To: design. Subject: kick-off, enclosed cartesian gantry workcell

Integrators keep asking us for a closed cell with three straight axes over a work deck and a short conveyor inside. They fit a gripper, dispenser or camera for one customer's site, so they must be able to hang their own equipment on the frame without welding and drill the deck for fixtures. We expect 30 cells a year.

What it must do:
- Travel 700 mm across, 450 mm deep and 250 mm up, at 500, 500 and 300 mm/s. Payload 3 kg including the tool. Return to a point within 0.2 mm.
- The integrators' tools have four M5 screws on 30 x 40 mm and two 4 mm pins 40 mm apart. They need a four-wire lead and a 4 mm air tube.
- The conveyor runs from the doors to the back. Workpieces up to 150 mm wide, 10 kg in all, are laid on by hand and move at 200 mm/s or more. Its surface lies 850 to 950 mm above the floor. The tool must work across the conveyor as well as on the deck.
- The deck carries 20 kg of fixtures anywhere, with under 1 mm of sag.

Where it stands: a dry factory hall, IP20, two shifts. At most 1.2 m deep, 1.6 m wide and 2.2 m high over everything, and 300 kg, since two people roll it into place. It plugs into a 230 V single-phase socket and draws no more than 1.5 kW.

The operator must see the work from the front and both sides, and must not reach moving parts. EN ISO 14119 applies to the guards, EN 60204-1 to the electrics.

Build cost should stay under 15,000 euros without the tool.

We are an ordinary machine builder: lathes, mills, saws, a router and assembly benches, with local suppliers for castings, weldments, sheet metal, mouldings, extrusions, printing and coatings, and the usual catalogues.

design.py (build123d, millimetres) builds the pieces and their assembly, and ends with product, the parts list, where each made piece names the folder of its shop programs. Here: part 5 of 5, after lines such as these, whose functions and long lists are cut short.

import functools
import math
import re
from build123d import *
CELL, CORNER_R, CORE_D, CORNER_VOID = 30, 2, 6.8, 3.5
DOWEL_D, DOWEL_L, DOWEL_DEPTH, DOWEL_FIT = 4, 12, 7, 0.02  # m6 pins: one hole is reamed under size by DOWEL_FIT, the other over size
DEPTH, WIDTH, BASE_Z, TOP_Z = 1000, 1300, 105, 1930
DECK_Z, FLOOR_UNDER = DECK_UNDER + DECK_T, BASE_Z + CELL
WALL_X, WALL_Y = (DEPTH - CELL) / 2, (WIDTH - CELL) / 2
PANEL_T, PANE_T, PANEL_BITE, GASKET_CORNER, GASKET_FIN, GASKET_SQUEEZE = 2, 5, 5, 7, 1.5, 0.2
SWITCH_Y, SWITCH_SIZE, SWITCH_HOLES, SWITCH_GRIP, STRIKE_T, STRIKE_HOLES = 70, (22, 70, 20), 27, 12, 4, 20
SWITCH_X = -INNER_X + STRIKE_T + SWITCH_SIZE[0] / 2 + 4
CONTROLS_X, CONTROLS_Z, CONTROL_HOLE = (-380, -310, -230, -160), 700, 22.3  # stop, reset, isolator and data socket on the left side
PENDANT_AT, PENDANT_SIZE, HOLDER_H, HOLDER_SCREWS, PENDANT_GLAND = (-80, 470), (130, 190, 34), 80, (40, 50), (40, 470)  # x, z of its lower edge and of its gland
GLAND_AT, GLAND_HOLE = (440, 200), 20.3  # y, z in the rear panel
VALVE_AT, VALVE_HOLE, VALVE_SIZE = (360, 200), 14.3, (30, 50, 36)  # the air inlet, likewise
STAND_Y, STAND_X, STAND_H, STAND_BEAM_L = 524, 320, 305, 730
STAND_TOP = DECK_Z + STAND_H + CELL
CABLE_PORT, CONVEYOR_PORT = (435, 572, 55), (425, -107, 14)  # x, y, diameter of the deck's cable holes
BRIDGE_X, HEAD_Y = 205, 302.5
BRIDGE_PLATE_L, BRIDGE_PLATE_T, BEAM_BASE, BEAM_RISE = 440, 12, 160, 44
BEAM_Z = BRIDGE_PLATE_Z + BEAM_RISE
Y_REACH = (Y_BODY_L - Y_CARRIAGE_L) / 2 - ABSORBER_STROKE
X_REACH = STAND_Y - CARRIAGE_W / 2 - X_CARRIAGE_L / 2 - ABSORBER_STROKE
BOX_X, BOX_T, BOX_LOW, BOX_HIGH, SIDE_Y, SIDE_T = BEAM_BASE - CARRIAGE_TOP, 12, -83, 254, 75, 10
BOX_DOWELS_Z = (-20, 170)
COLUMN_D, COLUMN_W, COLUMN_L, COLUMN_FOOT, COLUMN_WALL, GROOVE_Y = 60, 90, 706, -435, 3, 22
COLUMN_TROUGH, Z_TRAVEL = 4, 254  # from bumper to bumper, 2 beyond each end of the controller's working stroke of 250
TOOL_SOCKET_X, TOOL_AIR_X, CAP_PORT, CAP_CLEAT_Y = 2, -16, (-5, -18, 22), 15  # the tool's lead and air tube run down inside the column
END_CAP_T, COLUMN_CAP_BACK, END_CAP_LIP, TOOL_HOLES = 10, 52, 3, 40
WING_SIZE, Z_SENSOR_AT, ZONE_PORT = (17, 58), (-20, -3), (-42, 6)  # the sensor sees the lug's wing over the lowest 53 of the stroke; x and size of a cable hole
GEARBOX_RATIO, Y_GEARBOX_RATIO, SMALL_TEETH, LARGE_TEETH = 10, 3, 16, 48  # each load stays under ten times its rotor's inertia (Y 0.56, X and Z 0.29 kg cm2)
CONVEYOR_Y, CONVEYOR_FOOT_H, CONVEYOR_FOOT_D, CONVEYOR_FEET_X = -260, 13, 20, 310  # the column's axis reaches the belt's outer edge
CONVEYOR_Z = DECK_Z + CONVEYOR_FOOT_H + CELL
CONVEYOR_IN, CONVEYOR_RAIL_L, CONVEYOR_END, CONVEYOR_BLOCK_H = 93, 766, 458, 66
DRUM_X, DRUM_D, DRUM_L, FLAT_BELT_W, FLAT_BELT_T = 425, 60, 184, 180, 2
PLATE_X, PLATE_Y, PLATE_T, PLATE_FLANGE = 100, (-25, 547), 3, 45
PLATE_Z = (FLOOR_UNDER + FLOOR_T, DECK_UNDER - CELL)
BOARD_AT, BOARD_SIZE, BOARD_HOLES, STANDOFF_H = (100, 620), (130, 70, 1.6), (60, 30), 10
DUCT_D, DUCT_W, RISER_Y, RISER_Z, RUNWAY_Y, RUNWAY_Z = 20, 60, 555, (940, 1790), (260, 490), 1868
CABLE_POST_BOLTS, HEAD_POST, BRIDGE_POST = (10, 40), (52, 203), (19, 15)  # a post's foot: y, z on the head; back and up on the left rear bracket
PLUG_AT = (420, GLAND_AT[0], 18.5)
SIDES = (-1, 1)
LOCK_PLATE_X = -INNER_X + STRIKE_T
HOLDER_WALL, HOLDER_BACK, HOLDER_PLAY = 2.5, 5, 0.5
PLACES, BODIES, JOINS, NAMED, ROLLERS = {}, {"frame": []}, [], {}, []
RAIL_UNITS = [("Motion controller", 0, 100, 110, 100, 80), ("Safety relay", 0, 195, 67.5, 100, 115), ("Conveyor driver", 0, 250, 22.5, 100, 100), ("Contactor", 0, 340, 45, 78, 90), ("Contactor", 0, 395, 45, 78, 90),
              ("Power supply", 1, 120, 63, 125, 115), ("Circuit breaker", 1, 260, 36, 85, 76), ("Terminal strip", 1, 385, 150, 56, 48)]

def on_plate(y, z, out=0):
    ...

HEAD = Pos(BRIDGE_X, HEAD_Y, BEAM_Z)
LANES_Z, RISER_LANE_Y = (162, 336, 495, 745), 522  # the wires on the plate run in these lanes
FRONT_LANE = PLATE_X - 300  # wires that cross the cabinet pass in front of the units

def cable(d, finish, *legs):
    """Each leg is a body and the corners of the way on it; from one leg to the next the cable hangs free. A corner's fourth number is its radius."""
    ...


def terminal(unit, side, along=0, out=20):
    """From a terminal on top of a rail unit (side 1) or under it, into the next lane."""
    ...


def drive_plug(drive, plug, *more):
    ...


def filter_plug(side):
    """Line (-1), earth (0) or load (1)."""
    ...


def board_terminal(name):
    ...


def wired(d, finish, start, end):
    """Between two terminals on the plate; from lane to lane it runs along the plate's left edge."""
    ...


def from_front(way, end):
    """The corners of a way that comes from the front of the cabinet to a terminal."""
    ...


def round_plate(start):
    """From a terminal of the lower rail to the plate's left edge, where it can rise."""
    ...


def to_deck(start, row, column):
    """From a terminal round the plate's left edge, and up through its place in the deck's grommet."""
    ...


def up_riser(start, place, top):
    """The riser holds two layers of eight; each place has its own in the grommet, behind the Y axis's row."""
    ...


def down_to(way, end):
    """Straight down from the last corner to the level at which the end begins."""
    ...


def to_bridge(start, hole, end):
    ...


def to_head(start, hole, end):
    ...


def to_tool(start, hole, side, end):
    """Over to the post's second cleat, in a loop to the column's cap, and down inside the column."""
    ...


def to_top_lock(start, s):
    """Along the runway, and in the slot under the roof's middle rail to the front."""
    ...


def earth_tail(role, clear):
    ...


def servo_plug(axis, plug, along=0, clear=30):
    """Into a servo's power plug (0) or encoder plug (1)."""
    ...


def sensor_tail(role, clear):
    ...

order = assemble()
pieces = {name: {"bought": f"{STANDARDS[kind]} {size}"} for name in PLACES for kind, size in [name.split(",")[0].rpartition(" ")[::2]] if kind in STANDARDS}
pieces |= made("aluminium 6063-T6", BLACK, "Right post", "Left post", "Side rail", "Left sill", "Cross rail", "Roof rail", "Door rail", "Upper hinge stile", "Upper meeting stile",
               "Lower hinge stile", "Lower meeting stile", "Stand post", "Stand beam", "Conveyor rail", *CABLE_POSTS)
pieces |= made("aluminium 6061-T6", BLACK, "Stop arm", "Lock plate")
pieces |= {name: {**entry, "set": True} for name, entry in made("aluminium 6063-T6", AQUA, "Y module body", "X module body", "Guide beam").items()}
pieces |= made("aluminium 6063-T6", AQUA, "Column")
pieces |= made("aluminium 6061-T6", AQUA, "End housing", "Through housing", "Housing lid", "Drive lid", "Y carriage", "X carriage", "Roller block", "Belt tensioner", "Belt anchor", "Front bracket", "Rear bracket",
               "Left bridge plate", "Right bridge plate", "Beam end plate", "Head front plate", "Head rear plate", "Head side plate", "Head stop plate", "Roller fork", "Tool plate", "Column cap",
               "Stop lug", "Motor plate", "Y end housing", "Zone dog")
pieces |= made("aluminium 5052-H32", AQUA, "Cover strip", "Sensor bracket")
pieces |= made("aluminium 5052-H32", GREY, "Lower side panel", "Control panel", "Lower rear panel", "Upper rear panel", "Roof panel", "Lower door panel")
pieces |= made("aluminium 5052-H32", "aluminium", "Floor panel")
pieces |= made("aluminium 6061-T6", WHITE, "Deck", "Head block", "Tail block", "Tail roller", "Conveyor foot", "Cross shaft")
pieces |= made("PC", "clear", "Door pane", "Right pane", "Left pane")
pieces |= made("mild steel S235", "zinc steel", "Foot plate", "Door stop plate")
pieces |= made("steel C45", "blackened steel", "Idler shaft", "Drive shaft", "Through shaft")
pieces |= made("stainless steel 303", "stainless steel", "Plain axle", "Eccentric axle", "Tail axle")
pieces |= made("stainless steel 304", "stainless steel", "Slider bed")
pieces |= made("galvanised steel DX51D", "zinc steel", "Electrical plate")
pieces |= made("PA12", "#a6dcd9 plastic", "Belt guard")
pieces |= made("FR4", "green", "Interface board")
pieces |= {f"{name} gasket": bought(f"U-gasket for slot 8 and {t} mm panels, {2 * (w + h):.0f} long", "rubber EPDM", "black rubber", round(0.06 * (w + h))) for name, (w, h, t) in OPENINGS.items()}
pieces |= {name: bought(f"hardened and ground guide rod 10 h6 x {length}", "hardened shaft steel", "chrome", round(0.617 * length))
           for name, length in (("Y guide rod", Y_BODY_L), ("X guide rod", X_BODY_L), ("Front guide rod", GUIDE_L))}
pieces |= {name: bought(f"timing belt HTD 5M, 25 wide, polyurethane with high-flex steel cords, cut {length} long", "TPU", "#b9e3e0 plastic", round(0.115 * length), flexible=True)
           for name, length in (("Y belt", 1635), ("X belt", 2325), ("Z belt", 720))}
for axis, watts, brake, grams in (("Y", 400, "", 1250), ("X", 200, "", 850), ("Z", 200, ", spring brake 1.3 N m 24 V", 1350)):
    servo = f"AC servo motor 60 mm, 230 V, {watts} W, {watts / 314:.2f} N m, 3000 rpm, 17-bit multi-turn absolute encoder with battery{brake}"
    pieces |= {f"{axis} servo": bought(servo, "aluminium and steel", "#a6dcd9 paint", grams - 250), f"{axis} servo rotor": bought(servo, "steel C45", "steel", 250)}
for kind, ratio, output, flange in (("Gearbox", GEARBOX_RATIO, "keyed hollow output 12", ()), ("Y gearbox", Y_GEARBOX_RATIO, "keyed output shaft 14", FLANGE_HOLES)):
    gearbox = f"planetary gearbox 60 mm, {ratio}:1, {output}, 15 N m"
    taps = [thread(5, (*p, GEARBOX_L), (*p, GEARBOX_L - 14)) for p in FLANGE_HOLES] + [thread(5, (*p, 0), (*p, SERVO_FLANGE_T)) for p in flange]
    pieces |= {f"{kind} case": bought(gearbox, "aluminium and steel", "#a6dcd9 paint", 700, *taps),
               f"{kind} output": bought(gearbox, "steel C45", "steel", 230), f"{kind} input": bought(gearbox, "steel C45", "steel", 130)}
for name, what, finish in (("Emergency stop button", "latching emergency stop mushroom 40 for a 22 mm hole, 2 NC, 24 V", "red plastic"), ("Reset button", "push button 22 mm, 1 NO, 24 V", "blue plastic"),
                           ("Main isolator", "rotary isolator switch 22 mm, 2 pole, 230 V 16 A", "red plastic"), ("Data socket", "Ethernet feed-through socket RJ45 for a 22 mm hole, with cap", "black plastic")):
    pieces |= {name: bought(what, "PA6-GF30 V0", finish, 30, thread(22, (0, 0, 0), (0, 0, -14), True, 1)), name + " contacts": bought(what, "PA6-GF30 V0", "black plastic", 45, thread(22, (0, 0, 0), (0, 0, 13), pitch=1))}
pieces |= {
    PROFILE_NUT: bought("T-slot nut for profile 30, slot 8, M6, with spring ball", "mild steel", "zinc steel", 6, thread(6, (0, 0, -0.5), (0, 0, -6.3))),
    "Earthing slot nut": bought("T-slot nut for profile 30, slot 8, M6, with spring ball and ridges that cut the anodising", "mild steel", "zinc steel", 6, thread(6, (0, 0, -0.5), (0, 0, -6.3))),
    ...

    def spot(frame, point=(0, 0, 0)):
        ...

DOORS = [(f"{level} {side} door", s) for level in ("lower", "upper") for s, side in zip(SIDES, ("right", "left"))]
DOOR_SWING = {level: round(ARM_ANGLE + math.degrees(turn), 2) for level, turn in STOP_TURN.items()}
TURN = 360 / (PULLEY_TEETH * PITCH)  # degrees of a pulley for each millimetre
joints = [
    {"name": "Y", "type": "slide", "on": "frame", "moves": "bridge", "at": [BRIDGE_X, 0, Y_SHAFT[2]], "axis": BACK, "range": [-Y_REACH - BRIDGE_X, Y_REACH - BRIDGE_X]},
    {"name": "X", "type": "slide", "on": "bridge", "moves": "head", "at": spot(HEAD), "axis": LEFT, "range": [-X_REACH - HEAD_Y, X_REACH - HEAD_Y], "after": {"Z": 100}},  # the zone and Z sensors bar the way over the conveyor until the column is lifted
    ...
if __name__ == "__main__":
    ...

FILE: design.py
    stops = [
        # At full speed and full force the bridge brings 11 J to four absorbers of 4 J, the head 7 J to two
        {"joint": "Y", "at": Y_REACH - BRIDGE_X, "between": [NAMED["left carriage"], NAMED["left drive absorber"]]},
        {"joint": "Y", "at": -Y_REACH - BRIDGE_X, "between": [NAMED["left carriage"], NAMED["left idler absorber"]]},
        {"joint": "X", "at": X_REACH - HEAD_Y, "between": ["Head stop plate-1", NAMED["left absorber"]]},
        {"joint": "X", "at": -X_REACH - HEAD_Y, "between": ["Head side plate-1", NAMED["right absorber"]]},
        {"joint": "Z", "at": 0, "between": ["Stop lug-1", "Z bumper-1"]},
        {"joint": "Z", "at": Z_TRAVEL, "between": ["Stop lug-1", "Z bumper-2"]},
        *[{"joint": name, "at": 0, "between": [NAMED[name + " switch"], NAMED[name + " actuator"]]} for name, s in DOORS],
        *[{"joint": name, "at": DOOR_SWING[name[:5]], "between": [NAMED[name + " sleeve"], stop]} for (name, s), stop in zip(DOORS, ("Door stop plate-1", "Door stop plate-2", "Roof rail-1", "Roof rail-1"))],
    ]
    couples = [
        {"follows": "y shaft", "drive": "Y", "ratio": TURN, "between": [NAMED["left drive pulley"], NAMED["left clamp"]], "belt": NAMED["left belt"]},
        {"follows": "y pinion", "drive": "y shaft", "between": ["Motor pulley-1", "Reduction pulley-1"], "belt": "Reduction belt-1"},
        {"follows": "y rotor", "drive": "y pinion", "ratio": Y_GEARBOX_RATIO, "between": [NAMED["Y input"], NAMED["Y output"]], "unit": True},
        *[{"follows": f"{side} idler", "drive": "y shaft", "between": [NAMED[f"{side} idler pulley"], NAMED[f"{side} drive pulley"]], "belt": NAMED[f"{side} belt"]} for side in ("right", "left")],
        {"follows": "x shaft", "drive": "X", "ratio": TURN, "between": [NAMED["x drive pulley"], NAMED["rear clamp"]], "belt": "X belt-1"},
        {"follows": "x idler", "drive": "x shaft", "between": [NAMED["x idler pulley"], NAMED["x drive pulley"]], "belt": "X belt-1"},
        {"follows": "x rotor", "drive": "x shaft", "ratio": GEARBOX_RATIO, "between": [NAMED["X input"], NAMED["X output"]], "unit": True},
        {"follows": "z shaft", "drive": "Z", "ratio": TURN, "between": [NAMED["z drive pulley"], "Plain clamp plate-1"], "belt": "Z belt-1"},
        {"follows": "z rotor", "drive": "z shaft", "ratio": GEARBOX_RATIO, "between": [NAMED["Z input"], NAMED["Z output"]], "unit": True},
        {"follows": "tail roller", "drive": "drum", "between": ["Tail roller-1", "Drum motor shell-1"], "belt": "Conveyor belt-1"},
    ]
    # Supply: 230 V 1.5 kVA by plug and cord, terminals, isolator, C10 breaker with 30 mA trip, and filter. From the filter, two contactors in series feed the
    # three servo drives (2.8 A, 8.4 A peak each), and the power supply gives 24 V 10 A for controller, safety relay, locks, board, drives' logic, conveyor and tool.
    # Y, X and Z servo: drive 1, 2 and 3, each by a 4 x 0.75 mm2 motor cable with earth core and a screened encoder cable. All that moves is high-flex cable.
    # Their encoders count turns, so no axis searches for home; the Y and X sensors only confirm the count as the carriages pass.
    # Stop circuit: two emergency stops, the pendant's enabling switch and mode key, six door locks and the reset button go to the safety relay. On a stop, or when
    # a door is asked for, the drives brake under power; 0.3 s later it opens their safe torque off, and two contacts in series in each of the conveyor's and the
    # brake's 24 V. Only then does it free the upper doors. An emergency stop also drops both contactors, whose mirror contacts it reads before a reset.
    # The lower doors stay locked while the isolator is on, unless the pendant's key is at service.
    # Z brake, 24 V 0.3 A: from those safety contacts through the board's relay, which the Z drive works.
    # Zone and Z sensor: the board joins them on the X and Z drives' limit inputs, which bar -y and down while the column is low and near the conveyor.
    # Drum motor and its Hall encoder: the conveyor driver. Tool: 24 V 1 A and two signals from the controller, and a 4 mm tube from the air valve.
    # Mains wiring is 1.5 mm2. Earth: a 2.5 mm2 wire each from the terminals to three drives, filter, power supply, plate, both rear panels, control panel,
    # deck, bearer, left rear post and both cable posts. The other panels and the doors carry no mains parts.
    CONTROLLER, SAFETY, BELT_DRIVER, CONTACTOR_1, CONTACTOR_2, SUPPLY, BREAKER, TERMINALS = range(len(RAIL_UNITS))
    MAINS, MOTOR, ENCODER, LOW_VOLT, SIGNAL, EARTH, AIR = "black rubber", "#e0701c plastic", "#3c8c4c plastic", "#2850a0 plastic", "#55585c plastic", "#a8c020 plastic", "#58a8e0 plastic"
    SERVO_CABLES = ((0, MOTOR, "motor", 45), (1, ENCODER, "encoder", 35))  # the servo's plug, the drive's, and the way out from it

    def panel_wire(k, along, x):
        inner = WALL_Y - PANEL_T / 2 - 48
        return [(CONTROLS_X[k], y, CONTROLS_Z + along) for y in (inner, inner - 30)] + [(x, inner - 30, CONTROLS_Z + along)]

    def earth_terminal(k, side=1, out=20):
        return terminal(TERMINALS, side, 6 * k - 70, out)

    def behind_plate(start, end):
        """Round the plate's left edge to the back of the cabinet."""
        y, z = PLATE_Y[1] + 12, start[-1][2]
        return start + [(start[-1][0], y, z), (end[0][0], y, z), (*end[0][:2], z)] + end

    y_sensor, x_sensor, z_sensor, zone_sensor = (sensor_tail(role, 14) for role in ("Y", "X", "Z", "zone"))
    stand_side, beam_back = STAND_Y - CELL - 2.5, BRIDGE_X + BEAM_BASE + 2.5
    plate_earth, control_earth, rear_earth = earth_tail("plate", 14), earth_tail("control", 30), earth_tail("rear", 28)
    cord = [PLUG_AT, (WALL_X + 65, *PLUG_AT[1:]), (WALL_X + 65, *GLAND_AT), (PLATE_X + 90, *GLAND_AT), (PLATE_X + 90, 575, LANES_Z[0]), on_plate(575, LANES_Z[0], 20)]
    lead_y, lead_x = WALL_Y + PANEL_T / 2 + HOLDER_BACK + PENDANT_SIZE[2] / 2, PENDANT_GLAND[0] + 65
    pendant_lead = [(x, lead_y, PENDANT_AT[1] + HOLDER_H + 60) for x in (PENDANT_AT[0] + PENDANT_SIZE[0] / 2, lead_x)] + [(lead_x, lead_y + 35, PENDANT_GLAND[1])]
    pendant_lead += [(PENDANT_GLAND[0], y, PENDANT_GLAND[1]) for y in (lead_y + 35, WALL_Y - 50)] + [(FRONT_LANE + 100, WALL_Y - 50, PENDANT_GLAND[1] + 70)]
    valve_x, valve_top = WALL_X - PANEL_T / 2 - VALVE_SIZE[2] / 2, VALVE_AT[1] + VALVE_SIZE[1] / 2 + 12
    air_tube = [(valve_x, VALVE_AT[0], z) for z in (valve_top, valve_top + 60)] + [(CABLE_PORT[0] - 80, VALVE_AT[0], valve_top + 200)] * 2
    over_head = [(BRIDGE_X + BOX_X + CELL + 4, y, BEAM_Z + HEAD_POST[1] + 10) for y in (HEAD_Y + 20, z_sensor[0][1])]  # close behind the post's foot, under the loop, to the head's left side
    tool_face = BEAM_Z + COLUMN_FOOT

    def to_z_servo(*plug):
        """It keeps in line with the post until it is past the loop."""
        end = servo_plug("Z", *plug)
        return [(BRIDGE_X + BOX_X + CELL / 2, HEAD_Y - 90, end[0][2])] + end

    cables = [
        cable(9, MAINS, ("frame", cord + terminal(TERMINALS, -1, 60)[::-1])),
        cable(6, MAINS, ("frame", from_front(panel_wire(2, -10, FRONT_LANE + 20), terminal(TERMINALS, 1, 60)))),
        cable(6, MAINS, ("frame", from_front(panel_wire(2, 10, FRONT_LANE + 30), terminal(BREAKER, -1)))),
        wired(6, MAINS, terminal(BREAKER, 1, 0, 30), filter_plug(-1)),
        wired(6, MAINS, filter_plug(1), terminal(CONTACTOR_1, 1)),
        wired(4, MAINS, terminal(CONTACTOR_1, 1, -12, 50), terminal(SUPPLY, -1, 0, 50)),
        wired(6, MAINS, terminal(CONTACTOR_1, -1, 0, 60), terminal(CONTACTOR_2, -1, 0, 60)),
        *[cable(6, MAINS, ("frame", drive_plug(k, "mains", 2, 25, 40 + 8 * k) + terminal(CONTACTOR_2, 1, -5 + 10 * k, 40 + 8 * k)[::-1])) for k in range(3)],
        # 24 V
        *[wired(3, LOW_VOLT, terminal(SUPPLY, 1, 10, 60 + 5 * k), terminal(unit, -1, along, 60 + 5 * k)) for k, (unit, along) in enumerate(((CONTROLLER, -30), (SAFETY, -20)))],
        wired(3, LOW_VOLT, terminal(SUPPLY, 1, -10, 12), board_terminal("supply")),
        *[wired(3, LOW_VOLT, terminal(SUPPLY, 1, 20, 70 + 4 * k), drive_plug(k, "logic", 2, 32, 70 + 4 * k)) for k in range(3)],
        # What the safety relay switches
        wired(4, LOW_VOLT, terminal(SAFETY, -1, 20, 70), terminal(BELT_DRIVER, -1, 0, 70)),
        wired(3, LOW_VOLT, terminal(SAFETY, 1, -28, STANDOFF_H + 6), board_terminal("brake supply")),
        *[wired(4, SIGNAL, terminal(SAFETY, 1, 28, 84 + 5 * k), drive_plug(k, "torque off", 2, 38, 84 + 5 * k)) for k in range(3)],
        *[wired(4, SIGNAL, terminal(SAFETY, 1, 20, 45 + 5 * k), terminal(unit, 1, along, 45 + 5 * k)) for k, (unit, along) in enumerate(((CONTACTOR_1, 14), (CONTACTOR_2, 18), (CONTROLLER, 45)))],
        # Signals
        wired(3, SIGNAL, terminal(CONTROLLER, 1, 35, 35), terminal(BELT_DRIVER, 1, 0, 35)),
        wired(4, SIGNAL, terminal(CONTROLLER, 1, 45, STANDOFF_H + 6), board_terminal("controller")),
        *[wired(4, SIGNAL, drive_plug(k, "controller", 3, 20, 26 + 5 * k), terminal(CONTROLLER, 1, -40, 26 + 5 * k)) for k in range(3)],
        *[wired(3, SIGNAL, drive_plug(k, "controller", 3, 28, STANDOFF_H + 6), board_terminal("drives")) for k in (1, 2)],
        cable(4, SIGNAL, ("frame", behind_plate(terminal(CONTROLLER, -1, 30, 55), [(x, *VALVE_AT) for x in (WALL_X - 70, WALL_X - PANEL_T / 2 - VALVE_SIZE[2])]))),
        cable(5, SIGNAL, ("frame", from_front(panel_wire(3, 0, FRONT_LANE + 80), terminal(CONTROLLER, 1, -20, 60)))),
        cable(7, SIGNAL, ("frame", from_front(pendant_lead, terminal(SAFETY, 1, -20, 70)))),
        *[cable(4, SIGNAL, ("frame", from_front(panel_wire(k, 20 - 40 * k, FRONT_LANE + 40 + 10 * k), terminal(SAFETY, 1, 7 - 14 * k, 80)))) for k in range(2)],
        *[cable(5, SIGNAL, ("frame", from_front([(SWITCH_X, s * SWITCH_Y, z) for z in (DECK_Z, PLATE_Z[1] - 8)] + [(FRONT_LANE + 70 + 5 * s, s * SWITCH_Y, PLATE_Z[1] - 8)], terminal(SAFETY, 1, 3 * s, 90)))) for s in SIDES],
        *[cable(5, SIGNAL, ("frame", from_front([(x, s * SWITCH_Y, PLATE_Z[0] + 4) for x in (LOCK_PLATE_X + SWITCH_SIZE[0], FRONT_LANE + 70 + 5 * s)], terminal(SAFETY, -1, 3 * s, 90)))) for s in SIDES],
        *[cable(4, SIGNAL, ("frame", to_top_lock(terminal(SAFETY, 1, 3 * s, 60), s))) for s in SIDES],
        cable(5, SIGNAL, ("frame", from_front([(DRUM_X, y, CONVEYOR_Z) for y in (CONVEYOR_Y + CONVEYOR_IN + CELL, CONVEYOR_PORT[1])] + [(x, CONVEYOR_PORT[1], LANES_Z[3]) for x in (DRUM_X, FRONT_LANE + 90)], terminal(BELT_DRIVER, 1, 0, 72)))),
        # Earth
        cable(3, EARTH, ("frame", [earth_terminal(16, -1, 10)[0], (*earth_terminal(16, -1, 10)[0][:2], plate_earth[1][2])] + plate_earth[::-1])),

        cable(3, EARTH, ("frame", [earth_terminal(14, -1, 28)[0], (*earth_terminal(14, -1, 28)[0][:2], rear_earth[1][2]), on_plate(PLATE_Y[1] + 12, rear_earth[1][2], 28),
                                   (rear_earth[1][0], PLATE_Y[1] + 12, rear_earth[1][2])] + rear_earth[::-1])),
        *[cable(3, EARTH, ("frame", from_front(tail, earth_terminal(k))[::-1])) for k, tail in enumerate((earth_tail("deck", 20), earth_tail("bearer", 25), control_earth + [(FRONT_LANE + 10, *control_earth[1][1:])]))],
        *[wired(3, EARTH, earth_terminal(3 + k, 1, 12 + 4 * k), drive_plug(k, "earth", 2, 18, 12 + 4 * k)) for k in range(3)],
        wired(3, EARTH, earth_terminal(6), filter_plug(0)),
        wired(3, EARTH, earth_terminal(7, -1, 26), terminal(SUPPLY, -1, 16, 26)),
        cable(3, EARTH, ("frame", behind_plate(earth_terminal(8, 1, 24), earth_tail("post", 30)[::-1]))),
        cable(3, EARTH, ("frame", down_to(up_riser(round_plate(earth_terminal(9, 1, 26)), 0, RISER_Z[1] + 12) + [(*earth_tail("upper rear", 0)[0][:2], RISER_Z[1] + 12)], earth_tail("upper rear", 0)[:1]))),
        cable(3, EARTH, *to_bridge(round_plate(earth_terminal(10, 1, 14)), 3, earth_tail("bridge post", 30)[::-1])),
        cable(3, EARTH, *to_head(round_plate(earth_terminal(11, 1, 18)), 2, earth_tail("head post", 30)[::-1])),
        # Axes
        *[cable(6, finish, ("frame", to_deck(drive_plug(0, plug, 3, clear)[:3], 0, 1 - k) + [(*servo_plug("Y", k)[0][:2], STAND_TOP - 190)] + servo_plug("Y", k))) for k, finish, plug, clear in SERVO_CABLES],
        cable(3.5, SIGNAL, ("frame", to_deck(board_terminal("Y sensor"), 0, 2) + [(STAND_X + 50, stand_side, z) for z in (STAND_TOP - 190, STAND_TOP - 24)]
                            + [(y_sensor[0][0] + 60, stand_side, STAND_TOP - 24)] + y_sensor)),
        *[cable(6, finish, *to_bridge(drive_plug(1, plug, 3, clear)[:3], 1 + k, [(BRIDGE_X + BEAM_BASE + 54, STAND_Y - 20, servo_plug("X", k)[0][2])] + servo_plug("X", k, 0, 48))) for k, finish, plug, clear in SERVO_CABLES],
        cable(3.5, SIGNAL, *to_bridge(board_terminal("X sensor"), 0, [(beam_back + 35, 420, BEAM_Z + 100), (beam_back + 35, 420, BEAM_Z + 10), (beam_back, 370, BEAM_Z + 10),
                                                                      (beam_back, x_sensor[0][1] + 40, BEAM_Z + 10), (*x_sensor[0][:2], BEAM_Z + 10)] + x_sensor)),
        *[cable(6, finish, *to_head(drive_plug(2, plug, 3, clear)[:3], 4 + k, to_z_servo(k, -4 * (1 - k), 45 + 8 * k))) for k, finish, plug, clear in SERVO_CABLES],
        cable(4, LOW_VOLT, *to_head(board_terminal("brake"), 0, to_z_servo(0, 4, 38))),
        cable(3.5, SIGNAL, *to_head(board_terminal("Z sensor"), 1, over_head + [(z_sensor[0][0], *over_head[1][1:])] + z_sensor)),
        cable(3.5, SIGNAL, *to_head(board_terminal("zone sensor"), 6, [(x + 4, y + 5, z) for x, y, z in over_head] + [(BRIDGE_X + ZONE_PORT[0], over_head[1][1] + 5, z) for z in (over_head[1][2], BEAM_Z)]
                                    + [(BRIDGE_X + ZONE_PORT[0], *zone_sensor[1][1:]), zone_sensor[1]])),
        # The tool's lead and air tube
        cable(4, SIGNAL, *to_tool(terminal(CONTROLLER, 1, 0, 50), 3, 0, (BRIDGE_X + TOOL_SOCKET_X, HEAD_Y, tool_face + 10))),
        cable(4, AIR, *to_tool(air_tube, 7, 1, (BRIDGE_X + TOOL_AIR_X, HEAD_Y, tool_face + 10))),
    ]

    def dowelled(datum, points):
        return {"general": "ISO 2768-mK", "datums": [list(datum), list(points[0]), list(points[-1])], "features": [{"at": list(p), "position": 0.03} for p in points]}

    # The head's dowels stand far apart, so their holes are held to close positions
    box_edge, box_mark = BOX_X - BOX_T, BOX_DOWELS_Z[0] + 2 * CELL
    tolerances = {name: dowelled((SIDE_Y, box_mark, 0), [(s * SIDE_Y, z, DOWEL_D) for s in SIDES for z in BOX_DOWELS_Z]) for name in ("Head front plate", "Head rear plate")}
    tolerances |= {name: dowelled((box_edge, box_mark, 0), [(s * (box_edge - DOWEL_D), z, 0) for s in SIDES for z in BOX_DOWELS_Z]) for name in ("Head side plate", "Head stop plate")}
    product = {
        "name": "Enclosed cartesian gantry workcell",
        "yearly": 30,
        "pieces": pieces,
        "bodies": BODIES,
        "joins": JOINS,
        "joints": joints,
        "stops": stops,
        "couples": couples,
        # Each servo drive limits its peak to what the belts bear; Y's rating is that of its reduction belt
        "drives": [
            {"joint": "Y", "by": ["Y servo-1", "Y servo rotor-1"], "rated": 350, "peak": 490, "speed": 500},
            {"joint": "X", "by": ["X servo-1", "X servo rotor-1"], "rated": 270, "peak": 450, "speed": 500},
            {"joint": "Z", "by": ["Z servo-1", "Z servo rotor-1"], "rated": 270, "peak": 450, "speed": 300, "brake": True},
            {"joint": "drum", "by": ["Drum motor stator-1", "Drum motor shell-1"], "rated": 2, "peak": 4, "speed": 460},
        ],
        "tools": [{"on": "Tool plate-1", "at": spot(HEAD, (0, 0, COLUMN_FOOT - END_CAP_T)), "payload_kg": 3}],
        "tolerances": tolerances,
        "cables": cables,
        "order": order,
        "show": [
            {"move": {"Z": 220}, "seconds": 0.9},
            {"move": {"Y": -380, "X": CONVEYOR_Y - HEAD_Y, "drum": -720}, "seconds": 1.7},
            {"move": {"Z": 70}, "seconds": 0.6},
            {"move": {"Z": 220}, "seconds": 0.6},
            {"move": {"Y": 0, "X": 0}, "seconds": 1.6},
            {"move": {"Z": 0}, "seconds": 0.9},
        ],
        "spec": {"grams": 240000, "size": [DEPTH, WIDTH, TOP_Z], "volts": 230, "watts": 1500, "ip": 20},
    }
